We make small electric motors and gears, and builders of legged robots and light arms now ask us for a quasi direct drive joint motor.
It must come as one unit with its driver inside, and the limb must give way when pushed.

1. Torque: 6 N·m continuous, and 17 N·m peak for 1 s, turning or stalled. It holds 3 kg on a level 200 mm lever for as long as asked.
2. Speed: 360 rpm at 6 N·m. Continuous shaft power: at least 170 W. Supply: 48 V battery, which takes braking energy back.
3. Without power it goes limp and can be turned by hand. The robot judges torque from motor current.
4. Play at the output: 0.5° at most. The angle within a turn is known at switch-on, even if the limb was moved while off.
5. Size: within 90 mm across and 55 mm long. Mass: under 500 g.
6. The fixed link has nine M3 screws at 40° on a 73 mm circle, reaching 8 mm in, three 3 mm dowels on the same circle, and a bore for a 43 mm spigot, 3 mm high.
7. The moving link has six M4 screws on a 24 mm circle, reaching 9 mm in, with three 4 mm dowels midway between them.
8. Power and CAN at 1 Mbit/s arrive on one XT30 (2+2) plug, from the side.
9. Use is indoors and dry, in air of 25 °C. The fixed link is aluminium and sheds heat at 1.5 K/W.
10. The driver can be changed with a hand screwdriver and no soldering.
11. Volume: 20,000 a year. Factory cost: 70 euros at most, electronics included.
12. Our budget covers casting and moulding tools that open in a straight line, without side slides. Assembly is by hand at bench presses.

## Design

**What the joint has to carry**

1. The lever sets the continuous torque: 3 kg × 9.81 × 0.2 m = 5.9 N·m. At 360 rpm, 6 N·m is 226 W, so I size for that corner and not for 170 W. The peak of 17 N·m on the same lever puts 85 N sideways on the flange.

**How little gearing is enough**

2. I choose one planetary stage of 7.75:1. The motor then gives 17 / 7.75 = 2.2 N·m at peak and turns at 2,790 rpm.
   - No gear: the same magnetic stress needs 7.75 × 12 = 93 mm of stator. The whole unit may be 55 mm.
   - A 50:1 gear: the rotor has about 6 × 10⁻⁵ kg·m², which times 50² is 0.15 kg·m² at the output. The 3 kg load has 0.12, so the limb would feel its motor more than its load. At 7.75:1 the figure is 0.004.

**Fitting motor and gear inside a 73 mm bolt circle**

3. The link's screws fix the drum. A 78.5 mm case leaves 1.25 mm outside each M3 thread. Inside the screws a 68.4 mm bore leaves room for a 67 mm rotor.
4. The rotor runs outside the stator, with the air gap at 30.65 mm radius. An inner rotor under the same 10.5 mm of teeth and back iron would have its gap at 23 mm, and (23 / 30.65)² = 0.56 of the torque.
5. The gear lies inside the stator's 40 mm bore. Planets and rear carrier take 14.3 mm of length. In front of the motor they would make the unit 59.8 mm long; nested, it is 45.5 mm.

**Teeth, pins and play**

6. The sun has 12 teeth, the planets 34 and the fixed ring 81, at module 0.4, meshing over 8 mm. 1 + 81 / 12 = 7.75, and 93 divides by three, so three planets stand evenly.
7. Each planet pin carries 17,000 / 3 / 9.4 = 603 N at peak. Held at one end, a 4 mm pin would tilt by 0.02 mm across the planet's width, as much as the sun mesh's whole backlash. A rear carrier therefore holds the other end, and bending falls from 440 MPa toward 125 MPa, as far as the 0.02 mm of play in its hole allows.
8. Price decides the ring and the pins. The ring is broached in alloy steel tempered beforehand, so there is no quench to warp it and no internal grinding. The pins are stock needle rollers.
9. Sun and planets are case-hardened 16MnCr5. Contact stress on the sun is about 850 MPa at its pitch point at 6 N·m, and higher toward the root.

**Keeping a 0.3 mm air gap**

10. Two 30 × 37 × 4 mm bearings, 19.2 mm apart, carry the output. The 85 N side load, taken at the flange's face, puts 104 N on the front one. Their C3 clearance allows for press fits and warm aluminium.
11. The sun shaft runs in a 623 in the flange and a 686 in the rear carrier. The rotor folds forward over the stator, so the magnets pull between these bearings and not beyond them.
12. The seats for both output bearings, ring gear and stator are turned in one chucking. The air gap depends on the bearings' and the stator's, and the gear mesh on the ring's.

**Current and heat**

13. There are 24 slots, 28 poles and 14 turns of 0.71 mm wire on each tooth. I expect 0.87 N·m per ampere at the output, so 6 N·m takes 7 A. The 17 N·m takes 23 A after losses.
14. Back-EMF at 2,790 rpm is about 22 V a phase, and I expect the winding's own drop to bring the need to 24 V. A 48 V bridge gives at most 48 / √3 = 27.7 V, and I count on 26 V of it.
15. Losses at the rated corner are about 30 W: 18 in copper, 7 in iron, the rest friction. The link's face reaches 25 + 30 × 1.5 = 70 °C, and I estimate 105 °C in the winding. The stator is bonded on an aluminium tube that is one piece with the mounting face.
16. A stalled peak heats one phase, 14 g of copper, by about 25 K in 1 s from 105 °C.

**Knowing the angle at switch-on**

17. A sensor shaft through the sun would need a bore under a 4.1 mm root circle. I read two magnets from the rear instead: one on the rotor, one on a 31-tooth wheel driven by a 16-tooth pinion. The pair of angles repeats after 31 rotor turns, exactly four output turns. Neighbouring readings lie 360 / 31 = 11.6° apart on the wheel, and its backlash is 1.5°. Moulded gears keep this cheap.

**Driver, leads and plug**

18. One round board sits under the rear cover, with both encoder chips facing their magnets. Three silicone pads take the transistors' heat to the cover. Controller, gate drivers and bus capacitors aren't drawn yet; their room must be settled.
19. Three phase leads and two thermistor leads leave the stator's front, pass under the rotor's open rim and run back along the wall. The phase leads clear the yoke there by 1.3 mm, and resin beads hold all five. They end in plugs at a bay in the board's edge.
20. The supply socket faces sideways through a window open at the cover's lower edge, so the tool needs no slide.

**Making it, 20,000 a year**

- Housing, rear plate, cover and rotor disc: die-cast A380. All but the cover are then machined at their fits.
- Output flange and rear carrier: 7075-T6, turned from bar and milled.
- Ring gear: turned from tube and broached. Planets and sun: turned, hobbed, hardened, ground at bores and journals.
- Yoke: turned from steel tube. Stator: 34 stamped sheets of 0.35 mm.
- Encoder gears: moulded, PPS for the hot pinion and PBT for the wheel.
- Bought: bearings, pins, magnets, snap rings, connectors, screws.

**Putting it together**

1. Fit the front bearing and its snap ring. Press in the ring gear from the rear.
2. Bond on the wound stator and fix its leads.
3. Build the carrier with planets, grease it and press it into the front bearing, then add the rear bearing and snap ring.
4. Press the 686 on the finished rotor's shaft; it passes over the sun's teeth with 0.04 mm of room. Lower the rotor between centres, because the magnets pull sideways.
5. Glue on the encoder pinion. Add rear plate, board, plugs and cover.

For service, four cover screws, three plugs and four board screws free the driver.

**Check against the brief**

- 6 N·m, and 3 kg held still: to be tested. At standstill one phase can take 12 W, twice its share when turning; that phase's temperature must be worked out before release.
- 17 N·m for 1 s: from the rated state, 105 + 25 = 130 °C stays under the 155 °C cut-back; a start from a long hold is still to be calculated, and torque to be tested. Long stalls are the weak case: the one thermistor sits on phase U, so firmware must sum each phase's heat and cut back.
- 360 rpm on 48 V, and 170 W: to be tested; 226 W needs 24 of 26 V, too close for an estimated drop, and a battery under 48 × 24 / 26 = 44 V falls short. Measure the inductance and ask for the lowest battery voltage; the remedy is fewer turns.
- Turned by hand, torque from current: to be tested. There is no brake.
- Play: to be tested; by calculation 0.24° nominal (9 arc minutes in the teeth, 5.5 in the needles) and 0.31° with the loosest bushes, to which tooth errors add.
- Angle at switch-on: met; 1.5° of backlash is well under half of 11.6°. The sensors cannot see the gear's play.
- Size: met, 78.5 × 45.5 mm of 90 × 55 mm.
- Mass: met. The specification is 405 g; my sum of the pieces is nearer 425 g, which leaves 75 g of the 500 g for the board's undrawn parts, to be weighed.
- Link, output and plug interfaces: met as drawn, with nine M3 8 mm deep and three 3 mm dowels on 73 mm, a 43 × 3 mm spigot, six M4 9 mm deep and three 4 mm dowels on 24 mm, and XT30 (2+2) sideways. CAN at 1 Mbit/s: to be tested.
- Driver change: met. The encoder offsets must then be set again.
- Straight-opening tools: met; the cover's window opens downward, and grooves and cross hole are machined. Bench assembly: press forces to be worked out.
- 20,000 a year: to be tested on the line.
- Cost: not costed; the 70 euros stay open until all pieces and the board are priced. Broached ring, stock pins and moulded encoder gears serve it.
- Dry indoor use: met. There is no gasket, so this is no joint for rain.
- Gear life: to be tested. The ring has no nitriding and the sun no lead relief or honing, which leaves the sun's flanks little margin at rated torque. Calculate their life, with 850 × √(17 / 6) = 1,430 MPa at peak, and add relief and honing if it is short.

design.py (build123d, millimetres) builds the pieces and their assembly, and ends with product, the parts list, where each made piece names the folder of its shop programs. Its other words: bodies: what moves as one, the first standing still; joins: how the copies of a body hold; joints: a tree, each at 0 in the pose drawn; flexible: thin and springy; couples: gears, screws, belts and cables; cables: drawn only; order: each copy with the way it comes from, and how far; show: about six seconds of the product at work; stands: false if it is held, hung or bolted down; mounted: what a wall, door or bench holds; part_of: the larger machine; in_place: wound, tied or threaded where it sits; yearly: how many are made in a year; spec: the ratings, loads, sizes and flows of such a product; drives: what moves each axis; tools: tool points with their payload. Part 1 of 2:

FILE: design.py
"""Quasi-direct-drive joint actuator: 48 V, 6 N m rated, 17 N m peak.

An outer-rotor motor of 24 slots and 28 poles turns the sun of a 7.75:1 planetary stage that lies inside
its stator; the carrier is the output. Pieces on the main axis share one origin, the middle of the front
mounting face, with z toward the rear cover and y toward the supply socket.
"""
import functools
import math

from build123d import *


# ---- Case
CASE_D, HOUSING_L, PLATE_T = 78.5, 25.5, 2.5
PLATE_TOP = HOUSING_L + PLATE_T
BOSS_D, BOSS_H = 43, 3
EDGE, MOUTH = 0.3, 0.2  # edge break and lead-in; countersink at a small hole's mouth
BOLT_R, BOLTS, BOLT_START = 36.5, 9, 270  # mounting face: nine M3 on 73
FRONT_THREAD, REAR_THREAD = 8, 7
CASE_DOWEL_D, CASE_DOWEL_DEPTH, CASE_DOWEL_START = 3, 4, 90
RIM_SCREW_ANGLES = (70, 110)
SUNK_HEAD_D, SUNK_RIM, COUNTERSINK_D = 4.5, 0.1, 4.8  # a third screw lies flush under the hood
WALL, FLOOR, CORE_DRAFT, CAST_R, ROOT_R = 1.3, 1.8, 2, 1, 0.5
FLOOR_AT_TUBE, FLOOR_FLAT_R = 2.3, 31  # the floor thickens toward the tube, which tilts it
RIB_R, RIB_W, DOWEL_RIB_TOP = 36.1, 4.6, 7  # ribs round the rim holes
ROTOR_ROOM_D, ROTOR_ROOM_Z = 68.4, 4.5  # the ribs are bored for rotor and spigot
TAP_DRILL = {2: 1.6, 3: 2.5, 4: 3.3}
PITCH = {2: 0.4, 3: 0.5, 4: 0.7}
DRILL_POINT, REAM_ROOM = 140, 0.6

# ---- Carrier bearings (6706, clearance C3 for their warm aluminium journals) and their snap rings
MAIN_BORE, MAIN_OD, MAIN_W = 30, 37, 4
MAIN_OUTER_D = 35  # shoulders bear on the outer ring from here
FRONT_BEARING_Z, REAR_BEARING_Z = -1.3, 17.9
SNAP_ID, SNAP_OD, SNAP_T, SNAP_GAP, SNAP_ANGLE = 33.6, 38, 0.8, 19, -31
SNAP_GROOVE_W = 0.9
SEAT_PLAY, JOURNAL_PRESS = 0.02, 0.01  # seats are H7, and grow when hot, so fixed outer rings are bonded; journals are k5
TUBE_END = 23.6

# ---- Planetary stage
MODULE, SUN_TEETH, PLANET_TEETH, RING_TEETH, PLANETS = 0.4, 12, 34, 81, 3
SUN_SHIFT, PLANET_SHIFT, BACKLASH, RING_BACKLASH, PRESSURE_ANGLE = 0.4, 0.14, 0.01, 0.02, 20  # 9 arc minutes at the output
RATIO = 1 + RING_TEETH / SUN_TEETH
PLANET_R = MODULE * (RING_TEETH - PLANET_TEETH) / 2
PLANET_W, PLANET_FLOAT = 8, 0.1
PIN_D, PIN_L, PIN_DEPTH, PIN_PRESS = 4, 15.8, 3.5, 0.02  # a bearing roller, 3.998 to 4.000
PIN_PLAY, PIN_END_PLAY = 0.02, 0.2  # in the rear carrier
BUSH_OD, BUSH_PLAY, BUSH_PRESS = 8, 0.015, 0.02  # drawn-cup needle bush HK0408: 0.006 to 0.026 of play, 5 arc minutes at the output
WASHER_ID, WASHER_OD, WASHER_T = 4.1, 10, 0.5
RING_OD, RING_PRESS, RING_Z, RING_TEETH_END, RING_RIM_ID = 36.5, 0.02, 8.2, 17, 34.6
RING_BAND_D, RING_BAND_Z = 36.35, 13  # behind the plain pilot; its knurl is rolled up to 36.56, and the band takes shavings and retaining compound

# ---- Output flange and rear carrier
FLANGE_FACE, FLANGE_T = -3.5, 11.5
OUTPUT_R, OUTPUT_THREADS, OUTPUT_DEPTH = 12, 6, 9  # output face: six M4 on 24
OUTPUT_DOWEL_D, OUTPUT_DOWEL_DEPTH = 4, 7
OUTPUT_ANGLE = 20  # of the first planet
RECESS_D, RECESS_Z, NOSE_WINDOW_D = 12.5, 1.3, 8.6
FLANGE_BACK = FLANGE_FACE + FLANGE_T
CARRIER_Z = FLANGE_BACK + PLANET_W + 2 * (WASHER_T + PLANET_FLOAT)
SHOULDER_D, POST_OD, POST_ID, PLANET_ROOM_D = 31.4, 30.6, 16.6, 15.2
POST_ANGLE = 180 / PLANETS
REGISTER_D, REGISTER_H, REGISTER_PLAY, REGISTER_END_PLAY = 28.4, 1.5, 0.02, 0.3  # three lugs centre the rear carrier on the posts
PIN_END = FLANGE_BACK - PIN_DEPTH + PIN_L + PIN_END_PLAY
CARRIER_END, CARRIER_HUB_D, CARRIER_HUB_END, CARRIER_LIP_D = 22.3, 15, 23.3, 11
CARRIER_SCREW_D, CARRIER_SCREW_R, CARRIER_SCREW_L, CARRIER_THREAD = 3, 11.5, 8, 6.5
CARRIER_HOLE_D, CARRIER_CBORE_D, CARRIER_CBORE = 3.2, 5.8, 2.2

# ---- Sun shaft and its bearings (623 at the nose, 686 behind the teeth)
# The 686 passes over the teeth with 0.04 of room, and is pressed on by its inner ring before the rotor goes in.
NOSE_BEARING, NOSE_Z = (3, 10, 4), 2.9
ROTOR_BEARING = (6, 13, 5)
ROTOR_BEARING_Z = CARRIER_HUB_END - ROTOR_BEARING[2]
SHAFT_PRESS = 0.005  # ground k5
WAVE_ID, WAVE_OD, WAVE_T, WAVE_H, WAVES = 7.4, 9.8, 0.1, 0.6, 3  # 0.9 high when free, and presses with 4 N
SHAFT_NOSE, CENTRE_HOLE_D = 2.6, 1.6
SUN_Z, SUN_LEAD, SUN_END = 8, 0.5, 16.6
NECK_D, NECK_END, JOURNAL_Z = 4.1, 17.8, 20.2  # the hob's run-out, with one long radius up to the journal
ABUTMENT_D, ABUTMENT_H, COLLAR_D = 7.4, 0.2, 10.5
HUB_BORE, HUB_PRESS, HUB_END = 8, 0.02, 28.8  # ground seat of the rotor disc
CROSS_PIN_D, CROSS_PIN_L, CROSS_PIN_Z = 1.5, 12, 27.2
SPIGOT_D, SPIGOT_FLAT, SPIGOT_GLUE, SHAFT_END = 5, 2, 0.04, 30.7  # carries the encoder pinion

# ---- Stator
SLOTS, STATOR_OD, STATOR_ID, STATOR_Z = 24, 61, 40, 6.5
SHEET_T, SHEETS = 0.35, 34
STACK = SHEET_T * SHEETS
STACK_MIDDLE = STATOR_Z + STACK / 2
GLUE = 0.08  # play of the bonded seat, of which the ring gear's pilot and knurl take 0.04 at most
BACK_IRON_R, TOOTH_W, SHOE_R, SHOE_RISE, SLOT_MOUTH, SLOT_FILLET, STACK_NOTCH_D = 21.6, 2.5, 29.5, 0.4, 1.6, 0.3, 1
COIL_R, COIL_BUILD, END_TURN, COIL_PLAY = (21.9, 29.3), (1.4, 2.15), 1.8, 0.02
FIRST_TOOTH = 232.5
WINDING = "UuvVWwuUVvwW" * 2  # the phase of each tooth; small letters are wound the other way round
NTC_SIZE, NTC_R = (3, 1.6, 1.2), 27.2

# ---- Rotor
POLES, AIR_GAP, MAGNET_T, MAGNET_L, MAGNET_ARC, MAGNET_GLUE = 28, 0.3, 1.5, 12, 10.2, 0.03
YOKE_ID = STATOR_OD + 2 * (AIR_GAP + MAGNET_T)
YOKE_OD, YOKE_Z, YOKE_END = 67, 6.2, 21.3
DISC_Z = STACK_MIDDLE + MAGNET_L / 2  # the magnets stop on the disc's rim
DISC_PRESS, DISC_LEAD, DISC_END, DISC_RIM_ID = 0.08, 0.14, 22.5, 62
FINGER, FINGER_H = (1.2, 1.3), 2  # one between each two magnets
WEB_T, WEB_Z, WEB_FLAT_R, CONE_T = 1.8, 24.1, 21.5, 1.5
WINDOWS, WINDOW_D, WINDOW_R = 6, 6, 17.5  # for air, and for the gripper's pins
HUB_D, HUB_ROOT_D, HUB_SHOULDER = 14, 15, 26.4

# ---- Encoder gears and magnets
ENC_MODULE, PINION_TEETH, WHEEL_TEETH, ENC_BACKLASH, ENC_ROOT_R = 0.6, 16, 31, 0.12, 0.15
WHEEL_X = ENC_MODULE * (PINION_TEETH + WHEEL_TEETH) / 2
WHEEL_BEARING, WHEEL_BEARING_Z = (3, 7, 3), 27  # 683
WHEEL_Z, WHEEL_W, WHEEL_HUB_D, WHEEL_COLLAR_D, WHEEL_STUB_D = 30.4, 2, 8.4, 4.2, 2.9
ENC_MAGNET_D, ENC_MAGNET_H, ENC_MAGNET_Z = 6, 2.5, 31.4
ENC_HUB_END, PINION_VENT_D, ENC_POCKET_D = 33.6, 3.5, 6.1

# ---- Rear plate
PLATE_WEB, PLATE_HOLE_D, PLATE_CENTRE_D = 1.2, 3.2, 15.6
PLATE_SPIGOT_H, PLATE_SPIGOT_ID, SPIGOT_PLAY = 1.5, 65.4, 0.04
LIP_OD, LIP_W, LIP_H, BOSS_DRAFT = 62.7, 1.3, 1.2, 3
POST_D, POST_THREAD = 4.2, 5
WHEEL_BOSS_D, WHEEL_BOSS_Z, WHEEL_BOSS_HOLE = 10, 26.4, 5.8
LEAD_SLOT, LEAD_SLOT_Y = (12.4, 9), -29.4
SADDLE, SADDLE_Y = (13, 1.6), 29.4

# ---- Cover
COVER_D, COVER_TOP, COVER_EDGE_R, COVER_DRAFT = 65.5, 42, 1.2, 1.5
COVER_WALL, COVER_CORE_DRAFT = 1.2, 3
DISH_D, DISH_STEP, DISH_DEPTH = 40, 0.25, 0.8
COVER_SCREW_R, COVER_SCREWS, COVER_SCREW_START = 26, 4, 45
POCKET_W, POCKET_DEPTH, POCKET_DRAFT = 4.7, 2, 4
COVER_HOLE_D, COVER_BOSS_D = 2.5, 4.6
HOOD_W, HOOD_REACH, HOOD_TOP = 14.2, 34.9, 38
WINDOW_W = 15.4

# ---- Driver board and what stands on it
BOARD_D, BOARD_T, BOARD_Z, BOARD_NOTCH_W, BOARD_HOLE_D = 60, 1.6, 36, 6.2, 2.2
BOARD_TOP = BOARD_Z + BOARD_T
BOARD_SCREWS = [(-12.5, 23.4), (12.5, 23.4), (-24, -11), (24, -11)]
FET_SIZE, FET_PITCH = (5.15, 5.9, 1), 5.8
HALF_BRIDGES = [((-18.5, -1.3), -90), ((-9.5, 9), 180), ((8.5, -12.5), 0)]  # place and turn of U, V and W, round the phase socket's legs
PAD_SIZE, PAD_SQUEEZE = (11.6, 6, 1.5), 0.3
LAND_Z = BOARD_TOP + FET_SIZE[2] + PAD_SIZE[2] - PAD_SQUEEZE
CHIP_SIZE = (4.4, 5, 1.1)
LEG_D, SIGNAL_LEG_D, LEG_PLAY, LEG_L = 1.6, 0.8, 0.2, 2.4

# ---- Phase socket MR30PW-M under the board, and the thermistor's JST SH on top: the phase plug stands free in a bay of the board's edge
PHASE_X, PHASE_LEG_Y, PHASE_PITCH, PHASE_LEG_D = -8, -5, 3.5, 1.7
PHASE_LEGS = [(PHASE_X + k * PHASE_PITCH, PHASE_LEG_Y) for k in (-1, 0, 1)]
FIXING_LEGS, FIXING_TAB = [(PHASE_X + side * 6.5, PHASE_LEG_Y - 10) for side in (-1, 1)], (1.6, 2, 1)
PHASE_SOCKET, PHASE_MOUTH_Y, PHASE_NOSE, PHASE_PLUG_L = (11.5, 9, 5.2), PHASE_LEG_Y - 13.2, (10.1, 5, 3.8), 7
SENSOR_SOCKET, SENSOR_MOUTH, SENSOR_NOSE, SENSOR_PLUG_L = (4, 4.2, 2.9), (5, -24.8), (3, 2.8, 1.8), 2
BAY_X = (-20, 0.8)

# ---- Leads: out under the rotor's open rim, back along the wall, through the rear plate, in under the hood
LEAD_D, SENSOR_LEAD_D, LINK_D = 1.2, 0.6, 0.71
CHANNEL_R, LEAD_BEND = 35.4, 3.8
LEAD_LOW_Z = 3.3  # they keep near the floor until they turn up behind the rim
LEFT_LEADS, RIGHT_LEADS = [(-4.4, LEAD_D), (-5.8, SENSOR_LEAD_D), (-6.6, SENSOR_LEAD_D)], [(4.2, LEAD_D), (5.6, LEAD_D)]  # x and diameter at the wall
# Each lead rises through the slot and arches across the bay to its plug, with slack to pull that plug right out: points with their directions
PHASE_ARCHES = [
    [((-2, -32.2, 27.6), (0.6, 0.3, 1)), ((-3.3, -30.3, 35.1), (-1, 0.3, 0.8)), ((-8.9, -28.5, 35.5), (-1, 0.4, -0.6))],
    [((3.7, -32.4, 28.1), (-0.1, 0.1, 1.5)), ((-1.1, -32.5, 33.6), (-1.2, 0.1, 0.3)), ((-6.6, -28.3, 34.4), (-0.8, 1.1, -0.3))],
    [((5, -31.5, 28.4), (0, 0.2, 1)), ((3.4, -31.6, 33.5), (-1, 0, 1.1)), ((-1.6, -29.8, 35.4), (-1.1, 0.8, -0.2))],
]
SENSOR_ARCHES = [
    [((-4.5, -32.3, 28), (0.2, 0.2, 1)), ((-4.5, -32.1, 34.9), (0.4, 0.7, 1)), ((-0.7, -24.6, 39.7), (1.1, 0.2, -0.2))],
    [((-3.9, -30.4, 26.9), (0.7, 0.2, 1)), ((-3.6, -32.6, 34.7), (0.2, 0.5, 1)), ((-0.4, -24.4, 38.3), (1, 0.2, 0.4))],
]
BEAD_R, BEAD_W, BEAD_Z, BEAD_L = 34.5, 7.4, 14, 6  # two beads of resin keep them off the rotor

# ---- Supply socket: mates with the XT30 (2+2) plug, power contacts of 2 mm at 5 mm pitch
SOCKET, SOCKET_MOUTH_Y, SOCKET_WALL, SOCKET_DEPTH = (13.8, 13, 5.4), 34.7, 0.6, 6.5
SOCKET_RIB, SOCKET_RIB_BACK = (0.6, 3, 2.4), 1.2
CONTACT_D = 2
POWER_LEGS, CAN_LEGS = [(-4, 24), (1, 24)], [(4.9, 23), (4.9, 25.4)]

UP = (Align.CENTER, Align.CENTER, Align.MIN)
DOWN = (Align.CENTER, Align.CENTER, Align.MAX)


def tan(degrees):
    return math.tan(math.radians(degrees))


def polar(r, degrees):
    return r * math.cos(math.radians(degrees)), r * math.sin(math.radians(degrees))


def half_section(points, rounds=(), radius=CAST_R):
    """The section of a round piece from (radius, z) points; the corners listed in rounds get the casting radius."""
    with BuildSketch(Plane.XZ) as sketch:
        with BuildLine():
            Polyline(*points, close=True)
        make_face()
        if rounds:
            fillet([v for v in sketch.vertices() if any(math.dist((v.X, v.Y), p) < 1e-6 for p in rounds)], radius)
    return sketch.sketch


def drilled(d, depth):
    """The section of a drilled hole from z = 0 down, with the drill's point."""
    return half_section([(0, 0), (d / 2, 0), (d / 2, -depth), (0, -depth - d / 2 / tan(DRILL_POINT / 2))])


def pilot(d):
    """The drill before a reamer."""
    return round(d - 0.2, 1)


def drill_depth(thread, depth):
    return depth + 1.6 * PITCH[thread]


def countersink(d, size):
    """The 90 degree cone that breaks the mouth of a hole of d, from z = 0 down."""
    return Solid.make_cone(d / 2 + size, 0, d / 2 + size, Plane((0, 0, 0), z_dir=(0, 0, -1)))


@functools.cache
def blind_hole(d, depth, tapped=False):
    """A reamed or tapped blind hole from z = 0 down, with its lead-in and the pilot hole that runs on under it."""
    with BuildPart() as hole:
        revolve(drilled(TAP_DRILL[d], drill_depth(d, depth)) if tapped else drilled(pilot(d), depth + REAM_ROOM), Axis.Z)
        Cylinder(d / 2, depth, align=DOWN)
        add(countersink(d, MOUTH if tapped else EDGE))
    return hole.part


def flank(module, teeth, shift, thinned, root, tip, steps):
    """(radius, half angle of the tooth in degrees) along an involute flank."""
    alpha = math.radians(PRESSURE_ANGLE)
    base = module * teeth / 2 * math.cos(alpha)
    at_base = (math.pi / 2 + 2 * shift * math.tan(alpha) - thinned / module) / teeth + math.tan(alpha) - alpha
    first, last = (math.sqrt((max(r, base) / base) ** 2 - 1) for r in (root, tip))
    rolls = [first + (last - first) * k / steps for k in range(steps + 1)]
    return [(base * math.hypot(1, t), math.degrees(at_base - t + math.atan(t))) for t in rolls]


def tip_d(module, teeth, shift=0):
    return module * (teeth + 2 + 2 * shift)


def root_d(module, teeth, shift=0):
    return module * (teeth - 2.5 + 2 * shift)


def toothed(teeth, side, root, z):
    """A wheel's outline at height z from one flank, with a tooth on +x."""
    edges = []
    for k in range(teeth):
        middle, after = k * 360 / teeth, (k + 1) * 360 / teeth
        rising, falling = ([Vector(*polar(r, middle + way * a), z) for r, a in side] for way in (-1, 1))
        for run in (rising, falling):
            edges += [Edge.make_three_point_arc(*run[i:i + 3]) for i in range(0, len(run) - 1, 2)]
        edges.append(Edge.make_three_point_arc(rising[-1], (*polar(side[-1][0], middle), z), falling[-1]))
        feet = [Vector(*polar(root, a), z) for a in (middle - side[0][1], middle + side[0][1], after - side[0][1])]
        if side[0][0] > root + 1e-6:
            edges += [Edge.make_line(feet[0], rising[0]), Edge.make_line(falling[0], feet[1])]
        edges.append(Edge.make_three_point_arc(feet[1], (*polar(root, (middle + after) / 2), z), feet[2]))
    return Face(Wire(edges))


def spur_outline(module, teeth, shift, backlash, z=0):
    root, tip = root_d(module, teeth, shift) / 2, tip_d(module, teeth, shift) / 2
    return toothed(teeth, flank(module, teeth, shift, backlash, root, tip, 4 if teeth < 20 else 2), root, z)


def moulded_outline(teeth, z):
    """An encoder gear's outline, with rounded roots."""
    outline = spur_outline(ENC_MODULE, teeth, 0, ENC_BACKLASH, z)
    return outline.fillet_2d(ENC_ROOT_R, [v for v in outline.vertices() if math.hypot(v.X, v.Y) < root_d(ENC_MODULE, teeth) / 2 + 1e-4])


def ring_flank():
    """The flank of a gap between the ring's inner teeth."""
    pitch_r = MODULE * (RING_TEETH / 2 + PLANET_SHIFT)
    return flank(MODULE, RING_TEETH, PLANET_SHIFT, -RING_BACKLASH, pitch_r - MODULE, pitch_r + 1.25 * MODULE, 2)


TUBE_FOOT = (BOSS_D / 2 + (STATOR_Z - FLOOR_AT_TUBE) * tan(2 * CORE_DRAFT), FLOOR_AT_TUBE)


def floor_section(top):
    """From the inside of a thick wall, out of which housing_room is taken, along the floor to the tube."""
    return [(FLOOR_FLAT_R + 0.6, top), (FLOOR_FLAT_R + 0.6, FLOOR), (FLOOR_FLAT_R, FLOOR), TUBE_FOOT]


@functools.cache
def housing_room():
    """The cast room inside the wall, between nine ribs round the mounting holes and three short ones round the dowel holes."""
    lean = (HOUSING_L - FLOOR) * tan(CORE_DRAFT)
    with BuildPart(mode=Mode.PRIVATE) as room:
        with BuildSketch(Plane.XY.offset(FLOOR)) as foot:
            Circle(CASE_D / 2 - WALL - lean)
            with PolarLocations(RIB_R, BOLTS, BOLT_START):
                Circle(RIB_W / 2 + lean, mode=Mode.SUBTRACT)
            fillet(foot.vertices().filter_by(lambda v: abs(v.Y) > 0.01), CAST_R)  # where ribs meet the wall
        extrude(amount=HOUSING_L, taper=-CORE_DRAFT)
        fillet(room.edges().group_by(Axis.Z)[0], ROOT_R)
        with BuildSketch(Plane.XY.offset(DOWEL_RIB_TOP)):
            with PolarLocations(RIB_R + RIB_W / 2, 3, CASE_DOWEL_START):
                SlotCenterToCenter(RIB_W, RIB_W)
        extrude(amount=-DOWEL_RIB_TOP, taper=-CORE_DRAFT, mode=Mode.SUBTRACT)
        Cylinder(FLOOR_FLAT_R + 0.3, 2 * HOUSING_L, align=UP, mode=Mode.SUBTRACT)
    return room.part


def make_housing():
    rim, boss, tube, seat = CASE_D / 2, BOSS_D / 2, (STATOR_ID - GLUE) / 2, (MAIN_OD + SEAT_PLAY) / 2
    groove, ring, land = SNAP_OD / 2, RING_OD / 2, MAIN_OUTER_D / 2
    front, back = FRONT_BEARING_Z + MAIN_W, REAR_BEARING_Z + MAIN_W
    with BuildPart() as housing:
        revolve(half_section([
            (seat + EDGE, -BOSS_H), (boss - EDGE, -BOSS_H), (boss, EDGE - BOSS_H), (boss, 0), (rim - EDGE, 0), (rim, EDGE),
            (rim, HOUSING_L - 0.15), (rim - 0.15, HOUSING_L), *floor_section(HOUSING_L),
            (boss, STATOR_Z), (tube, STATOR_Z), (tube, TUBE_END - EDGE), (tube - EDGE, TUBE_END),
            (seat + EDGE, TUBE_END), (seat, TUBE_END - EDGE), (seat, back + SNAP_GROOVE_W), (groove, back + SNAP_GROOVE_W),
            (groove, back), (seat, back), (seat, REAR_BEARING_Z), (ring, REAR_BEARING_Z - 0.5), (ring, RING_Z), (land, RING_Z),
            (land, front), (seat, front), (seat, FRONT_BEARING_Z), (groove, FRONT_BEARING_Z),
            (groove, FRONT_BEARING_Z - SNAP_GROOVE_W), (seat, FRONT_BEARING_Z - SNAP_GROOVE_W), (seat, EDGE - BOSS_H),
        ], rounds=[TUBE_FOOT]), Axis.Z)
        add(housing_room(), mode=Mode.SUBTRACT)
        room = ROTOR_ROOM_D / 2
        revolve(half_section([(room - 3, ROTOR_ROOM_Z), (room, ROTOR_ROOM_Z), (room, HOUSING_L - EDGE), (room + EDGE, HOUSING_L),
                              (room - 3, HOUSING_L)]), Axis.Z, mode=Mode.SUBTRACT)
        with PolarLocations(BOLT_R, BOLTS, BOLT_START):
            Cylinder(TAP_DRILL[3] / 2, HOUSING_L, align=UP, mode=Mode.SUBTRACT)
            Cylinder(1.5, FRONT_THREAD, align=UP, mode=Mode.SUBTRACT)
            add(countersink(3, MOUTH), rotation=(180, 0, 0), mode=Mode.SUBTRACT)
            with Locations((0, 0, HOUSING_L)):
                Cylinder(1.5, REAR_THREAD, align=DOWN, mode=Mode.SUBTRACT)
        with PolarLocations(BOLT_R, 3, CASE_DOWEL_START):
            add(blind_hole(CASE_DOWEL_D, CASE_DOWEL_DEPTH), rotation=(180, 0, 0), mode=Mode.SUBTRACT)
    return housing.part


COVER_POSTS = [polar(COVER_SCREW_R, COVER_SCREW_START + k * 360 / COVER_SCREWS) for k in range(COVER_SCREWS)]
SOCKET_Z = BOARD_Z - SOCKET[2]


def cast_boss(d, root, end, draft):
    """A boss, d across at its end, with draft and a radius at its root."""
    foot, inside = (d / 2 + abs(end - root) * tan(draft), root), root - math.copysign(0.2, end - root)
    with BuildPart(mode=Mode.PRIVATE) as boss:
        revolve(half_section([(0, end), (d / 2, end), foot, (foot[0] + 0.6, root), (foot[0] + 0.6, inside), (0, inside)], [foot], ROOT_R), Axis.Z)
    return boss.part


def plate_casting(stock=0.0):
    """The rear plate before its holes are cut; stock lies on the spigot and the face round it."""
    rim, spigot, inner, lip = CASE_D / 2, (ROTOR_ROOM_D - SPIGOT_PLAY) / 2, PLATE_SPIGOT_ID / 2, LIP_OD / 2
    web, foot, lean = PLATE_TOP - PLATE_WEB, HOUSING_L - PLATE_SPIGOT_H, 0.1
    if stock:
        fit = [(spigot + stock, foot), (spigot + stock + lean, HOUSING_L - stock), (rim, HOUSING_L - stock)]
    else:
        fit = [(spigot - EDGE, foot), (spigot, foot + EDGE), (spigot, HOUSING_L), (rim - 0.15, HOUSING_L), (rim, HOUSING_L + 0.15)]
    with BuildPart() as plate:
        revolve(half_section([
            (PLATE_CENTRE_D / 2, web), (inner - 3 * lean, web), (inner, foot), *fit, (rim, PLATE_TOP - EDGE), (rim - EDGE, PLATE_TOP),
            (lip, PLATE_TOP), (lip - lean, PLATE_TOP + LIP_H), (lip - LIP_W + lean, PLATE_TOP + LIP_H), (lip - LIP_W, PLATE_TOP),
            (PLATE_CENTRE_D / 2 - lean, PLATE_TOP),
        ], [(inner - 3 * lean, web), (lip - LIP_W, PLATE_TOP)], ROOT_R), Axis.Z)
        with Locations(*COVER_POSTS, *BOARD_SCREWS):
            add(cast_boss(POST_D, PLATE_TOP, BOARD_Z, CORE_DRAFT))
        with Locations((WHEEL_X, 0)):
            add(cast_boss(WHEEL_BOSS_D, PLATE_TOP, WHEEL_BEARING_Z + WHEEL_BEARING[2], BOSS_DRAFT))
            add(cast_boss(WHEEL_BOSS_D, web, WHEEL_BOSS_Z, 10 * BOSS_DRAFT))
        with BuildSketch(Plane.XY.offset(SOCKET_Z)):
            with Locations((0, SADDLE_Y)):
                RectangleRounded(*SADDLE, 0.6)
        extrude(amount=PLATE_TOP - SOCKET_Z, taper=-BOSS_DRAFT)
        for way in (1, -1):
            with BuildSketch(Plane.XY.offset(PLATE_TOP)):
                with Locations((0, LEAD_SLOT_Y)):
                    RectangleRounded(*LEAD_SLOT, 1.5)
            extrude(amount=way * 5, taper=-2 * BOSS_DRAFT, mode=Mode.SUBTRACT)
    return plate.part


def make_rear_plate():
    with BuildPart() as plate:
        add(plate_casting())
        with Locations((0, 0, PLATE_TOP)):
            with PolarLocations(BOLT_R, BOLTS, BOLT_START):
                Cylinder(PLATE_HOLE_D / 2, PLATE_T, align=DOWN, mode=Mode.SUBTRACT)
                add(countersink(PLATE_HOLE_D, MOUTH), mode=Mode.SUBTRACT)
            with Locations(polar(BOLT_R, BOLT_START)):
                Cone(0, COUNTERSINK_D / 2, COUNTERSINK_D / 2, align=DOWN, mode=Mode.SUBTRACT)
        with Locations(*[(x, y, BOARD_Z) for x, y in COVER_POSTS + BOARD_SCREWS]):
            add(blind_hole(2, POST_THREAD, True), mode=Mode.SUBTRACT)
        with Locations((WHEEL_X, 0, WHEEL_BEARING_Z)):
            Cylinder((WHEEL_BEARING[1] + SEAT_PLAY) / 2, WHEEL_BEARING[2], align=UP, mode=Mode.SUBTRACT)
            Cylinder(WHEEL_BOSS_HOLE / 2, WHEEL_BEARING[2], mode=Mode.SUBTRACT)
        with Locations((WHEEL_X, 0, WHEEL_BEARING_Z + WHEEL_BEARING[2])):
            Cone(WHEEL_BEARING[1] / 2 - EDGE, WHEEL_BEARING[1] / 2 + EDGE, 2 * EDGE, align=DOWN, mode=Mode.SUBTRACT)
    return plate.part


def cover_body(wall, draft):
    """The cover's outside (wall = 0), or the room in it: drum, dish, hood and four screw pockets."""
    r, top, dish = COVER_D / 2 - wall, COVER_TOP - wall, DISH_D / 2
    corner = (r - (top - PLATE_TOP) * tan(draft), top)
    with BuildPart() as body:
        with BuildSketch(Plane.XZ) as section:
            with BuildLine():
                Polyline((0, top - DISH_DEPTH), (0, PLATE_TOP), (r, PLATE_TOP), corner, (dish, top), (dish - DISH_STEP, top - DISH_STEP))
                TangentArc((0, top - DISH_DEPTH), (dish - DISH_STEP, top - DISH_STEP), tangent=(1, 0))
            make_face()
            fillet(section.vertices().sort_by_distance(corner)[0], COVER_EDGE_R - wall / 3)
        revolve(axis=Axis.Z)
        with BuildSketch(Plane.XY.offset(PLATE_TOP)):
            with Locations((0, wall - HOOD_REACH)):
                RectangleRounded(HOOD_W - 2 * wall, 10, 1, align=(Align.CENTER, Align.MIN))
        hood = extrude(amount=HOOD_TOP - wall - PLATE_TOP, taper=draft, mode=Mode.PRIVATE)
        add(hood.fillet(ROOT_R, hood.edges().group_by(Axis.Z)[-1]))
        fillet(body.edges(Select.NEW).filter_by(lambda e: e.center().Z > PLATE_TOP + 1), ROOT_R)
        with BuildSketch(Plane.XY.offset(top - POCKET_DEPTH)):
            with PolarLocations(COVER_SCREW_R + 5, COVER_SCREWS, COVER_SCREW_START):
                SlotCenterToCenter(10, POCKET_W + 2 * wall)
        for pocket in extrude(amount=POCKET_DEPTH + 1, taper=-POCKET_DRAFT, mode=Mode.PRIVATE).solids():
            add(pocket.fillet(EDGE, pocket.edges().group_by(Axis.Z)[0]), mode=Mode.SUBTRACT)
    return body.part


def make_cover():
    under_pocket = COVER_TOP - POCKET_DEPTH - COVER_WALL
    with BuildPart() as cover:
        add(cover_body(0, COVER_DRAFT))
        add(cover_body(COVER_WALL, COVER_CORE_DRAFT), mode=Mode.SUBTRACT)
        with Locations(*COVER_POSTS):  # screw bosses
            add(cast_boss(COVER_BOSS_D, under_pocket, BOARD_Z, BOSS_DRAFT))
        with BuildSketch(Plane.XY.offset(COVER_TOP - POCKET_DEPTH)):
            with Locations(*COVER_POSTS):
                Circle(COVER_HOLE_D / 2)
        extrude(amount=BOARD_Z + POCKET_DEPTH - COVER_TOP, taper=-COVER_DRAFT, mode=Mode.SUBTRACT)
        with BuildSketch(Plane.XY.offset(LAND_Z)):  # lands for the thermal pads
            with Locations(*[Location(*place) for place in HALF_BRIDGES]):
                RectangleRounded(PAD_SIZE[0] + 0.6, PAD_SIZE[1] + 0.6, 1)
        extrude(amount=COVER_TOP - COVER_WALL + 0.2 - LAND_Z, taper=-2 * POCKET_DRAFT)
        with BuildSketch(Plane.XY.offset(BOARD_Z + 0.2)):  # window for the supply socket
            with Locations((0, COVER_D / 2)):
                Rectangle(WINDOW_W, 8)
        extrude(amount=PLATE_TOP - BOARD_Z - 0.2, taper=-COVER_CORE_DRAFT, mode=Mode.SUBTRACT)
    return cover.part


def make_output_flange():
    journal, shoulder, post, seat = (MAIN_BORE + JOURNAL_PRESS) / 2, SHOULDER_D / 2, POST_OD / 2, (NOSE_BEARING[1] + SEAT_PLAY) / 2
    stop, wave = FRONT_BEARING_Z + MAIN_W, NOSE_Z - WAVE_H
    register, step = (REGISTER_D - REGISTER_PLAY) / 2, CARRIER_Z - REGISTER_H - REGISTER_END_PLAY
    with BuildPart() as flange:
        revolve(half_section([
            (RECESS_D / 2 + EDGE, FLANGE_FACE), (journal - EDGE, FLANGE_FACE), (journal, FLANGE_FACE + EDGE), (journal, stop),
            (shoulder, stop), (shoulder, FLANGE_BACK - 0.6), (post, FLANGE_BACK - 0.2), (post, step),
            (register, step), (register, CARRIER_Z - EDGE), (register - EDGE, CARRIER_Z),
            (POST_ID / 2, CARRIER_Z), (POST_ID / 2, FLANGE_BACK), (seat + EDGE, FLANGE_BACK), (seat, FLANGE_BACK - EDGE), (seat, wave),
            (NOSE_WINDOW_D / 2, wave), (NOSE_WINDOW_D / 2, RECESS_Z), (RECESS_D / 2, RECESS_Z), (RECESS_D / 2, FLANGE_FACE + EDGE),
        ]), Axis.Z)
        with Locations((0, 0, FLANGE_BACK)):  # three posts stay between the planets
            with PolarLocations(PLANET_R, PLANETS):
                Cylinder(PLANET_ROOM_D / 2, CARRIER_Z, align=UP, mode=Mode.SUBTRACT)
                add(blind_hole(PIN_D - PIN_PRESS, PIN_DEPTH), mode=Mode.SUBTRACT)
        with Locations((0, 0, CARRIER_Z)):
            with PolarLocations(CARRIER_SCREW_R, PLANETS, POST_ANGLE):
                add(blind_hole(CARRIER_SCREW_D, CARRIER_THREAD, True), mode=Mode.SUBTRACT)
        with Locations((0, 0, FLANGE_FACE)):
            with PolarLocations(OUTPUT_R, OUTPUT_THREADS, POST_ANGLE / 2):
                add(blind_hole(4, OUTPUT_DEPTH, True), rotation=(180, 0, 0), mode=Mode.SUBTRACT)
            with PolarLocations(OUTPUT_R, 3, POST_ANGLE):
                add(blind_hole(OUTPUT_DOWEL_D, OUTPUT_DOWEL_DEPTH), rotation=(180, 0, 0), mode=Mode.SUBTRACT)
    return flange.part


def make_rear_carrier():
    journal, shoulder, seat, hub = (MAIN_BORE + JOURNAL_PRESS) / 2, SHOULDER_D / 2, (ROTOR_BEARING[1] + SEAT_PLAY) / 2, CARRIER_HUB_D / 2
    register, lug, lip = REGISTER_D / 2, CARRIER_Z - REGISTER_H, CARRIER_LIP_D / 2
    with BuildPart() as carrier:
        revolve(half_section([
            (lip, CARRIER_Z), (register, CARRIER_Z), (register, lug + EDGE), (register + EDGE, lug), (POST_OD / 2, lug), (POST_OD / 2, CARRIER_Z),
            (shoulder, CARRIER_Z), (shoulder, REAR_BEARING_Z), (journal, REAR_BEARING_Z),
            (journal, CARRIER_END - EDGE), (journal - EDGE, CARRIER_END), (hub + 1, CARRIER_END), (hub, CARRIER_HUB_END),
            (seat + EDGE, CARRIER_HUB_END), (seat, CARRIER_HUB_END - EDGE), (seat, ROTOR_BEARING_Z), (lip, ROTOR_BEARING_Z),
        ]), Axis.Z)
        with Locations((0, 0, CARRIER_Z)):  # three lugs stay between the planets; stepped holes shut the pins in, and let a drift reach them
            with PolarLocations(PLANET_R, PLANETS):
                Cylinder(PLANET_ROOM_D / 2, REGISTER_H, align=DOWN, mode=Mode.SUBTRACT)
                add(blind_hole(PIN_D + PIN_PLAY, PIN_END - CARRIER_Z), rotation=(180, 0, 0), mode=Mode.SUBTRACT)
                Hole(CARRIER_HOLE_D / 2)
        with Locations((0, 0, CARRIER_END)):
            with PolarLocations(CARRIER_SCREW_R, PLANETS, POST_ANGLE):
                CounterBoreHole(CARRIER_HOLE_D / 2, CARRIER_CBORE_D / 2, CARRIER_CBORE)
    return carrier.part


def make_ring_gear():
    outside, band, side = (RING_OD + RING_PRESS) / 2, RING_BAND_D / 2, ring_flank()
    with BuildPart() as ring:
        revolve(half_section([
            (0, RING_Z), (outside - EDGE, RING_Z), (outside, RING_Z + 2 * EDGE), (outside, RING_BAND_Z - EDGE), (band, RING_BAND_Z), (band, REAR_BEARING_Z),
            (RING_RIM_ID / 2, REAR_BEARING_Z), (RING_RIM_ID / 2, RING_TEETH_END), (0, RING_TEETH_END),
        ]), Axis.Z)
        extrude(toothed(RING_TEETH, side, side[0][0], RING_Z), amount=REAR_BEARING_Z - RING_Z, dir=(0, 0, 1), mode=Mode.SUBTRACT)
    return ring.part


def make_planet():
    with BuildPart() as planet:
        extrude(spur_outline(MODULE, PLANET_TEETH, PLANET_SHIFT, BACKLASH), amount=PLANET_W, dir=(0, 0, 1))
        Hole((BUSH_OD - BUSH_PRESS) / 2)
        chamfer(planet.edges().filter_by(GeomType.CIRCLE).filter_by(lambda e: e.is_closed), EDGE)
    return planet.part


def make_sun_shaft():
    nose, journal, seat = (NOSE_BEARING[0] + SHAFT_PRESS) / 2, (ROTOR_BEARING[0] + SHAFT_PRESS) / 2, (HUB_BORE + HUB_PRESS) / 2
    neck, abutment, collar, spigot = NECK_D / 2, ABUTMENT_D / 2, COLLAR_D / 2, (SPIGOT_D - SPIGOT_GLUE) / 2
    stop, centre, back, tip = NOSE_Z + NOSE_BEARING[2], CENTRE_HOLE_D / 2, CARRIER_HUB_END + ABUTMENT_H, tip_d(MODULE, SUN_TEETH, SUN_SHIFT) / 2
    with BuildPart() as shaft:
        extrude(spur_outline(MODULE, SUN_TEETH, SUN_SHIFT, BACKLASH, SUN_Z), amount=SUN_END - SUN_Z, dir=(0, 0, 1))
        revolve(half_section([(tip - SUN_LEAD, SUN_Z), (tip + SUN_LEAD, SUN_Z), (tip + SUN_LEAD, SUN_Z + 2 * SUN_LEAD)]), Axis.Z, mode=Mode.SUBTRACT)
        with BuildSketch(Plane.XZ):
            with BuildLine():
                Polyline((journal, JOURNAL_Z), (journal, CARRIER_HUB_END), (abutment, CARRIER_HUB_END), (abutment, back), (collar, back), (collar, WEB_Z),
                         (seat, WEB_Z), (seat, HUB_END - 2 * EDGE), (seat - EDGE, HUB_END), (spigot, HUB_END), (spigot, SHAFT_END - EDGE),
                         (spigot - EDGE, SHAFT_END), (centre, SHAFT_END), (0, SHAFT_END - centre), (0, SHAFT_NOSE + centre), (centre, SHAFT_NOSE),
                         (nose - EDGE, SHAFT_NOSE), (nose, SHAFT_NOSE + EDGE), (nose, stop), (neck, stop), (neck, NECK_END))
                TangentArc((neck, NECK_END), (journal, JOURNAL_Z), tangent=(0, 1))
            make_face()
        revolve(axis=Axis.Z)
        with Locations((SPIGOT_FLAT - SPIGOT_GLUE / 2, 0, HUB_END)):
            Box(SPIGOT_D, SPIGOT_D, SPIGOT_D, align=(Align.MIN, Align.CENTER, Align.MIN), mode=Mode.SUBTRACT)
        with Locations(Plane.XZ.shift_origin((0, 0, CROSS_PIN_Z))):
            Hole(CROSS_PIN_D / 2)
    return shaft.part


def slot_corners(reach):
    """One slot, between the tooth on +x and the next, out to the radius reach."""
    half, root = 180 / SLOTS, math.sqrt(BACK_IRON_R ** 2 - TOOTH_W ** 2 / 4)
    side = [Vector(root, TOOTH_W / 2).rotate(Axis.Z, -half), Vector(SHOE_R, TOOTH_W / 2).rotate(Axis.Z, -half),
            Vector(SHOE_R + SHOE_RISE, -SLOT_MOUTH / 2), Vector(reach, -SLOT_MOUTH / 2)]
    both = side + [Vector(p.X, -p.Y) for p in reversed(side)]
    return [(p.X, p.Y) for p in (q.rotate(Axis.Z, half) for q in both)]


def make_stator_sheet():
    with BuildSketch() as slot:
        Polygon(*slot_corners(STATOR_OD / 2 + 0.5), align=None)
        fillet(slot.vertices().sort_by_distance((0, 0, 0))[:4], SLOT_FILLET)
    with BuildPart() as sheet:
        with BuildSketch():
            Circle(STATOR_OD / 2)
            Circle(STATOR_ID / 2, mode=Mode.SUBTRACT)
            with PolarLocations(0, SLOTS):
                add(slot.sketch, mode=Mode.SUBTRACT)
            with Locations((STATOR_ID / 2, 0)):  # lines the sheets up in the stacking jig
                Circle(STACK_NOTCH_D / 2, mode=Mode.SUBTRACT)
        extrude(amount=SHEET_T)
    return sheet.part


def make_coil():
    """14 turns of 0.71 mm wire round the tooth on +x, in two layers of nine and five; the outline takes in 0.15 of slot insulation."""
    with BuildPart() as coil:
        for r, build in zip(COIL_R, COIL_BUILD):
            with BuildSketch(Plane.YZ.offset(r)):
                RectangleRounded(TOOTH_W + 2 * build, STACK + 2 * END_TURN, 1.2 * build)
        loft()
        with BuildSketch(Plane.YZ):
            Rectangle(TOOTH_W + 2 * COIL_PLAY, STACK + 2 * COIL_PLAY)
        extrude(amount=STATOR_OD, mode=Mode.SUBTRACT)
    return coil.part


def disc_section(stock=0.0):
    """The rotor disc's section; with stock, as it is cast."""
    rim, flange, inner, hub, root, bore = (YOKE_ID + DISC_PRESS) / 2, YOKE_OD / 2, DISC_RIM_ID / 2, HUB_D / 2, HUB_ROOT_D / 2, HUB_BORE / 2
    top, lean = WEB_Z + WEB_T, 0.15
    web = [(WEB_FLAT_R, WEB_Z), (inner - lean, DISC_END - CONE_T), (inner, DISC_Z)]
    back = [(inner, DISC_END), (WEB_FLAT_R + 0.2, top), (root + 0.4, top), (root, HUB_SHOULDER)]
    if stock:
        points = [(bore - stock, WEB_Z - stock), (COLLAR_D / 2, WEB_Z - stock), (COLLAR_D / 2 + stock, WEB_Z), *web, (rim + stock, DISC_Z),
                  (rim + stock + lean, YOKE_END - stock), (flange + stock, YOKE_END - stock), (flange + stock + lean / 2, DISC_END), *back,
                  (root - lean, HUB_END + stock), (bore - stock - 2 * lean, HUB_END + stock)]
    else:
        points = [(bore + EDGE, WEB_Z), *web, (rim - DISC_LEAD, DISC_Z), (rim, DISC_Z + 2 * EDGE), (rim, YOKE_END), (flange, YOKE_END), (flange, DISC_END), *back,
                  (hub, HUB_SHOULDER), (hub, HUB_END - EDGE), (hub - EDGE, HUB_END), (bore, HUB_END), (bore, WEB_Z + EDGE)]
    return half_section(points, [web[1]], CAST_R)


def disc_casting(stock=0.0):
    with BuildPart() as disc:
        revolve(disc_section(stock), Axis.Z)
        with BuildSketch(Plane.XY.offset(WEB_Z + WEB_T)):
            with PolarLocations(WINDOW_R, WINDOWS):
                Circle(WINDOW_D / 2)
        extrude(amount=-WEB_T, taper=-2 * BOSS_DRAFT, mode=Mode.SUBTRACT)
        with BuildSketch(Plane.XY.offset(DISC_Z)):
            with PolarLocations((DISC_RIM_ID + FINGER[0]) / 2, POLES, (MAGNET_ARC + 360 / POLES) / 2):
                Rectangle(*FINGER)
        extrude(amount=-FINGER_H, taper=CORE_DRAFT)
    return disc.part


def make_rotor_disc():
    with BuildPart() as disc:
        add(disc_casting())
        with Locations(Plane.XZ.shift_origin((0, 0, CROSS_PIN_Z))):
            Hole(CROSS_PIN_D / 2)
    return disc.part


def make_rotor_yoke():
    inner, outer = YOKE_ID / 2, YOKE_OD / 2
    with BuildPart() as yoke:
        revolve(half_section([
            (inner + EDGE, YOKE_Z), (outer - EDGE, YOKE_Z), (outer, YOKE_Z + EDGE), (outer, YOKE_END), (inner + EDGE, YOKE_END),
            (inner, YOKE_END - 2 * EDGE), (inner, YOKE_Z + EDGE),
        ]), Axis.Z)
    return yoke.part


def make_rotor_magnet():
    with BuildPart() as magnet:
        with BuildSketch(Plane.XZ):
            with Locations((STATOR_OD / 2 + AIR_GAP, 0)):
                Rectangle(MAGNET_T - MAGNET_GLUE, MAGNET_L, align=(Align.MIN, Align.CENTER))
        revolve(axis=Axis.Z, revolution_arc=MAGNET_ARC)
    return magnet.part


def make_encoder_pinion():
    seat, pocket, vent, floor = SPIGOT_D / 2, ENC_POCKET_D / 2, PINION_VENT_D / 2, SHAFT_END + 0.1
    with BuildPart() as pinion:
        extrude(moulded_outline(PINION_TEETH, HUB_END), amount=ENC_HUB_END - HUB_END, dir=(0, 0, 1))
        with BuildSketch(Plane.XY.offset(HUB_END)):
            Circle(seat)
            with Locations((SPIGOT_FLAT, 0)):
                Rectangle(SPIGOT_D, SPIGOT_D, align=(Align.MIN, Align.CENTER), mode=Mode.SUBTRACT)
        extrude(amount=floor - HUB_END, mode=Mode.SUBTRACT)
        revolve(half_section([
            (0, HUB_END), (seat + EDGE, HUB_END), (vent, HUB_END + seat + EDGE - vent),
            (vent, ENC_MAGNET_Z), (pocket, ENC_MAGNET_Z), (pocket, ENC_HUB_END - EDGE), (pocket + EDGE, ENC_HUB_END), (0, ENC_HUB_END),
        ]), Axis.Z, mode=Mode.SUBTRACT)
    return pinion.part


def make_encoder_wheel():
    stub, collar, hub, pocket = WHEEL_STUB_D / 2, WHEEL_COLLAR_D / 2, WHEEL_HUB_D / 2, ENC_POCKET_D / 2
    stop = WHEEL_BEARING_Z + WHEEL_BEARING[2]
    with BuildPart() as wheel:
        extrude(moulded_outline(WHEEL_TEETH, WHEEL_Z), amount=WHEEL_W, dir=(0, 0, 1))
        revolve(half_section([
            (0, WHEEL_BEARING_Z), (stub - EDGE, WHEEL_BEARING_Z), (stub, WHEEL_BEARING_Z + EDGE), (stub, stop), (collar, stop),
            (collar, WHEEL_Z), (hub, WHEEL_Z), (hub, ENC_HUB_END), (0, ENC_HUB_END),
        ]), Axis.Z)
        revolve(half_section([(0, ENC_MAGNET_Z), (pocket, ENC_MAGNET_Z), (pocket, ENC_HUB_END - EDGE), (pocket + EDGE, ENC_HUB_END),
                              (0, ENC_HUB_END)]), Axis.Z, mode=Mode.SUBTRACT)
    return wheel.part


def make_driver_board():
    with BuildPart() as board:
        with BuildSketch():
            Circle(BOARD_D / 2)
            with PolarLocations(COVER_SCREW_R + 5, COVER_SCREWS, COVER_SCREW_START):
                SlotCenterToCenter(10, BOARD_NOTCH_W, mode=Mode.SUBTRACT)
            with Locations((BAY_X[0], PHASE_MOUTH_Y)):
                RectangleRounded(BAY_X[1] - BAY_X[0], BOARD_D / 2, 1, align=(Align.MIN, Align.MAX), mode=Mode.SUBTRACT)
            for spots, d in ((BOARD_SCREWS, BOARD_HOLE_D), (POWER_LEGS, LEG_D + LEG_PLAY), (PHASE_LEGS, PHASE_LEG_D + LEG_PLAY),
                             (CAN_LEGS + FIXING_LEGS, SIGNAL_LEG_D + LEG_PLAY)):
                with Locations(*spots):
                    Circle(d / 2, mode=Mode.SUBTRACT)
        extrude(amount=BOARD_T)
    return board.part


def make_thermal_pad():
    with BuildPart() as pad:
        with BuildSketch():
            RectangleRounded(*PAD_SIZE[:2], 1)
        extrude(amount=PAD_SIZE[2])
    return pad.part


# ---- Bought pieces
def ring_section(bore, outside, width, edge):
    a, b = bore / 2, outside / 2
    return half_section([(a + edge, 0), (b - edge, 0), (b, edge), (b, width - edge), (b - edge, width), (a + edge, width), (a, width - edge), (a, edge)])


def ball_row(bore, outside):
    """Radius of the ball circle, and of a ball."""
    return (bore + outside) / 4, 0.14 * (outside - bore)


def make_inner_ring(bore, outside, width):
    row, ball = ball_row(bore, outside)
    with BuildPart() as ring:
        revolve(ring_section(bore, bore + 0.3 * (outside - bore), width, 0.15), Axis.Z)
        with Locations((0, 0, width / 2)):
            Torus(row, ball + 0.02, mode=Mode.SUBTRACT)
    return ring.part


def make_outer_ring(bore, outside, width):
    """The outer ring with its balls and two shields."""
    (row, ball), land, lip = ball_row(bore, outside), (bore + 0.3 * (outside - bore)) / 2, (outside - 0.3 * (outside - bore)) / 2
    with BuildPart() as ring:
        revolve(ring_section(2 * lip, outside, width, 0.15), Axis.Z)
        for z in (EDGE, width - 2 * EDGE):
            revolve(half_section([(land + 0.05, z), (lip, z), (lip, z + EDGE), (land + 0.05, z + EDGE)]), Axis.Z)
        with Locations((0, 0, width / 2)):
            with PolarLocations(row, min(round(2.2 * row / ball), 24), 7):
                Sphere(ball, rotation=(0, 90, 0))
    return ring.part


def make_needle_bush():
    with BuildPart() as bush:
        revolve(ring_section(PIN_D + BUSH_PLAY, BUSH_OD, PLANET_W, EDGE), Axis.Z)
    return bush.part


def make_snap_ring():
    with BuildPart() as ring:
        with BuildSketch(Plane.XZ.rotated((0, 0, SNAP_GAP / 2))):
            with Locations((SNAP_ID / 2, 0)):
                Rectangle((SNAP_OD - SNAP_ID) / 2, SNAP_T, align=(Align.MIN, Align.MIN))
        revolve(axis=Axis.Z, revolution_arc=360 - SNAP_GAP)
    return ring.part


def make_thrust_washer():
    with BuildPart() as washer:
        Cylinder(WASHER_OD / 2, WASHER_T, align=UP)
        Hole(WASHER_ID / 2)
    return washer.part

def make_wave_washer():
    rise = (WAVE_H - WAVE_T) / 2
    rims = [Edge.make_spline([Vector(*polar(d / 2, a), rise * (1 - math.cos(math.radians(WAVES * a)))) for a in range(0, 360, 10)], periodic=True)
            for d in (WAVE_ID, WAVE_OD)]
    with BuildPart() as washer:
        add(Solid.extrude(Face.make_surface_from_curves(*rims), (0, 0, WAVE_T)))
    return washer.part


def make_rod(d, length, edge):
    with BuildPart() as rod:
        Cylinder(d / 2, length, align=UP)
        chamfer(rod.edges().filter_by(GeomType.CIRCLE), edge)
    return rod.part


def make_spring_pin():
    with BuildPart() as pin:
        add(make_rod(CROSS_PIN_D, CROSS_PIN_L, 0.15))
        Hole(0.3 * CROSS_PIN_D)
    return pin.part


def make_block(size):
    with BuildPart() as block:
        Box(*size, align=UP)
        chamfer(block.edges().group_by(Axis.Z)[-1], 0.1)
    return block.part


def shank_section(d, length):
    return half_section([(0, 0), (0, -length), (0.38 * d, -length), (d / 2, 0.12 * d - length), (d / 2, 0)])


def make_pan_screw(d, length, head_d, head_h):
    with BuildPart() as screw:
        with BuildSketch(Plane.XZ):
            with BuildLine():
                Polyline((0, head_h), (0, 0), (head_d / 2, 0), (head_d / 2, 0.4 * head_h))
                TangentArc((head_d / 2, 0.4 * head_h), (0.36 * head_d, 0.86 * head_h), tangent=(0, 1))
                TangentArc((0, head_h), (0.36 * head_d, 0.86 * head_h), tangent=(1, 0))
            make_face()
        revolve(axis=Axis.Z)
        revolve(shank_section(d, length), Axis.Z)
        for plane in (Plane.XZ, Plane.YZ):  # cross recess
            with BuildSketch(plane):
                Polygon((-0.1 * head_d, 0.25 * head_h), (0.1 * head_d, 0.25 * head_h), (0.3 * head_d, head_h), (-0.3 * head_d, head_h), align=None)
            extrude(amount=0.07 * head_d, both=True, mode=Mode.SUBTRACT)
    return screw.part


def make_sunk_screw(d, length):
    head = SUNK_HEAD_D / 2
    with BuildPart() as screw:
        revolve(half_section([(0, 0), (head, 0), (head, -SUNK_RIM), (0, -SUNK_RIM - head)]), Axis.Z)
        revolve(shank_section(d, length), Axis.Z)
        for plane in (Plane.XZ, Plane.YZ):  # cross recess
            with BuildSketch(plane):
                Polygon((-0.15 * d, -d / 2), (0.15 * d, -d / 2), (0.45 * d, 0), (-0.45 * d, 0), align=None)
            extrude(amount=0.1 * d, both=True, mode=Mode.SUBTRACT)
    return screw.part


def make_cap_screw(d, length, head_d, key):
    with BuildPart() as screw:
        Cylinder(head_d / 2, d, align=UP)
        chamfer(screw.edges().sort_by(Axis.Z)[-1], 0.2)
        revolve(shank_section(d, length), Axis.Z)
        with BuildSketch(Plane.XY.offset(d)):
            RegularPolygon(key / 2, 6, major_radius=False)
        extrude(amount=-0.55 * d, mode=Mode.SUBTRACT)
    return screw.part


def at_wall(x):
    """Where a lead runs along the housing's wall."""
    return x, -math.sqrt(CHANNEL_R ** 2 - x ** 2)


def make_lead_bead(leads):
    with BuildPart() as bead:
        with BuildSketch(Plane.XY.offset(BEAD_Z)):
            with Locations((math.copysign(BEAD_W / 2, leads[0][0]), -CHANNEL_R)):
                Rectangle(BEAD_W, BEAD_W)
            Circle(BEAD_R, mode=Mode.SUBTRACT)
            for x, d in leads:
                with Locations(at_wall(x)):
                    Circle(d / 2 + 0.05, mode=Mode.SUBTRACT)
        extrude(amount=BEAD_L)
        add(housing_room(), mode=Mode.INTERSECT)
    return bead.part


def keyed(width, height, plane):
    """A connector's section: the two corners away from the board are cut off, so that it mates one way only."""
    with BuildSketch(plane) as sketch:
        Rectangle(width, height)
        chamfer(sketch.vertices().group_by(Axis.Y)[0], 0.2 * height)
    return sketch.sketch


def mouth(x, y, height):
    """The plane of a connector's mouth under the board (z = 0); its normal points to -y."""
    return Plane((x, y, -height / 2), x_dir=(1, 0, 0), z_dir=(0, -1, 0))


def make_supply_socket():
    width, length, height = SOCKET
    with BuildPart() as socket:
        with Locations((0, SOCKET_MOUTH_Y - length / 2, 0)):
            Box(*SOCKET, align=DOWN)
        fillet(socket.edges().filter_by(Axis.Y), 0.5)
        with Locations((width / 2 + SOCKET_RIB[0] / 2, SOCKET_MOUTH_Y - SOCKET_RIB_BACK - SOCKET_RIB[1] / 2, -height / 2)):
            Box(*SOCKET_RIB)
        extrude(keyed(width - 2 * SOCKET_WALL, height - 2 * SOCKET_WALL, mouth(0, SOCKET_MOUTH_Y, height)), amount=SOCKET_DEPTH, mode=Mode.SUBTRACT)
        with BuildSketch(mouth(0, SOCKET_MOUTH_Y - 1, height)):
            with Locations(*[(x, 0) for x, _ in POWER_LEGS]):
                Circle(CONTACT_D / 2)
            with Locations(*[(CAN_LEGS[0][0], way * SIGNAL_LEG_D) for way in (-1, 1)]):
                Circle(SIGNAL_LEG_D / 2)
        extrude(amount=SOCKET_DEPTH)
        for legs, d in ((POWER_LEGS, LEG_D), (CAN_LEGS, SIGNAL_LEG_D)):
            with Locations(*legs):
                Cylinder(d / 2, LEG_L, align=UP)
    return socket.part


def make_socket(size, nose, x, y):
    with BuildPart() as socket:
        with Locations((x, y + size[1] / 2, 0)):
            Box(*size, align=DOWN)
        extrude(keyed(nose[0], nose[2], mouth(x, y, size[2])), amount=-nose[1], mode=Mode.SUBTRACT)
    return socket.part


def make_phase_socket():
    _, length, height = PHASE_SOCKET
    with BuildPart() as socket:
        add(make_socket(PHASE_SOCKET, PHASE_NOSE, PHASE_X, PHASE_MOUTH_Y))
        with Locations(*[(x, y, -height / 2) for x, y in PHASE_LEGS]):
            Box(PHASE_LEG_D, PHASE_LEG_Y - PHASE_MOUTH_Y - length, PHASE_LEG_D, align=(Align.CENTER, Align.MAX, Align.CENTER))
        with Locations(*[(x, y, LEG_L) for x, y in PHASE_LEGS]):
            Cylinder(PHASE_LEG_D / 2, LEG_L + (height + PHASE_LEG_D) / 2, align=DOWN)
        with Locations(*FIXING_LEGS):
            Box(*FIXING_TAB, align=DOWN)
            Cylinder(SIGNAL_LEG_D / 2, LEG_L, align=UP)
    return socket.part


def make_plug(size, nose, x, y, length):
    with BuildPart() as plug:
        extrude(keyed(size[0] - 0.2, size[2] - 0.4, mouth(x, y, size[2])), amount=length)
        extrude(keyed(nose[0], nose[2], mouth(x, y, size[2])), amount=-nose[1])
    return plug.part


AXIS_HEIGHT = CASE_D / 2
CASE = Pos(0, 0, AXIS_HEIGHT) * Rot(90, 0, 0)
CARRIER = CASE * Rot(0, 0, OUTPUT_ANGLE)
WHEEL_ANGLE = -OUTPUT_ANGLE * PINION_TEETH / WHEEL_TEETH
BOARD = CASE * Pos(0, 0, BOARD_Z)
BRIDGE_PLACES = [BOARD * Pos(x, y, BOARD_T) * Rot(0, 0, turn) for (x, y), turn in HALF_BRIDGES]
SENSOR_PLACE = BOARD * Pos(*SENSOR_MOUTH, BOARD_T) * Rot(0, 0, -90) * Rot(0, 180, 0)
PLANET_ANGLES = [k * 360 / PLANETS for k in range(PLANETS)]
PLANET_PLACES = [CARRIER * Rot(0, 0, a) * Pos(PLANET_R, 0, FLANGE_BACK) for a in PLANET_ANGLES]
TOOTH_ANGLES = [FIRST_TOOTH + k * 360 / SLOTS for k in range(SLOTS)]
COIL_FRONT = STATOR_Z - END_TURN

if __name__ == "__main__":
    main_inner = make_inner_ring(MAIN_BORE, MAIN_OD, MAIN_W)
    main_outer = make_outer_ring(MAIN_BORE, MAIN_OD, MAIN_W)
    snap_ring, planet, bush, washer = make_snap_ring(), make_planet(), make_needle_bush(), make_thrust_washer()
    sheet, coil, magnet = make_stator_sheet(), make_coil(), make_rotor_magnet()
    pin, encoder_magnet = make_rod(PIN_D, PIN_L, 0.4), make_rod(ENC_MAGNET_D, ENC_MAGNET_H, 0.15)
    fet, chip, pad = make_block(FET_SIZE), make_block(CHIP_SIZE), make_thermal_pad()
    rim_screw, cover_screw, board_screw = make_pan_screw(3, 8, 5.6, 2.4), make_pan_screw(2, 8, 4, 1.6), make_pan_screw(2, 6, 4, 1.6)
    carrier_screw = make_cap_screw(CARRIER_SCREW_D, CARRIER_SCREW_L, 5.5, 2.5)
    assembly = Compound(children=[
        CASE * make_housing(),  # Housing-1
        CASE * make_rear_plate(),  # Rear plate-1
        CASE * make_cover(),  # Cover-1
        CARRIER * make_output_flange(),  # Output flange-1
        CARRIER * make_rear_carrier(),  # Rear carrier-1
        CARRIER * Rot(0, 0, 180 / RING_TEETH) * make_ring_gear(),  # Ring gear-1
        CARRIER * make_sun_shaft(),  # Sun shaft-1
        *[place * Pos(0, 0, WASHER_T + PLANET_FLOAT) * Rot(0, 0, 180 / PLANET_TEETH) * planet for place in PLANET_PLACES],  # Planet gear
        *[place * Pos(0, 0, WASHER_T + PLANET_FLOAT) * bush for place in PLANET_PLACES],  # Needle bush
        *[place * Pos(0, 0, -PIN_DEPTH) * pin for place in PLANET_PLACES],  # Planet pin
        *[place * Pos(0, 0, z) * washer for z in (0, CARRIER_Z - FLANGE_BACK - WASHER_T) for place in PLANET_PLACES],  # Thrust washer
        *[CARRIER * Pos(*polar(CARRIER_SCREW_R, a + POST_ANGLE), CARRIER_END - CARRIER_CBORE) * carrier_screw for a in PLANET_ANGLES],  # Carrier screw
        *[CASE * Pos(0, 0, z) * main_inner for z in (FRONT_BEARING_Z, REAR_BEARING_Z)],  # Carrier bearing inner
        *[CASE * Pos(0, 0, z) * main_outer for z in (FRONT_BEARING_Z, REAR_BEARING_Z)],  # Carrier bearing outer
        *[CASE * Pos(0, 0, z) * Rot(0, 0, SNAP_ANGLE) * snap_ring for z in (FRONT_BEARING_Z - SNAP_T, REAR_BEARING_Z + MAIN_W)],  # Snap ring
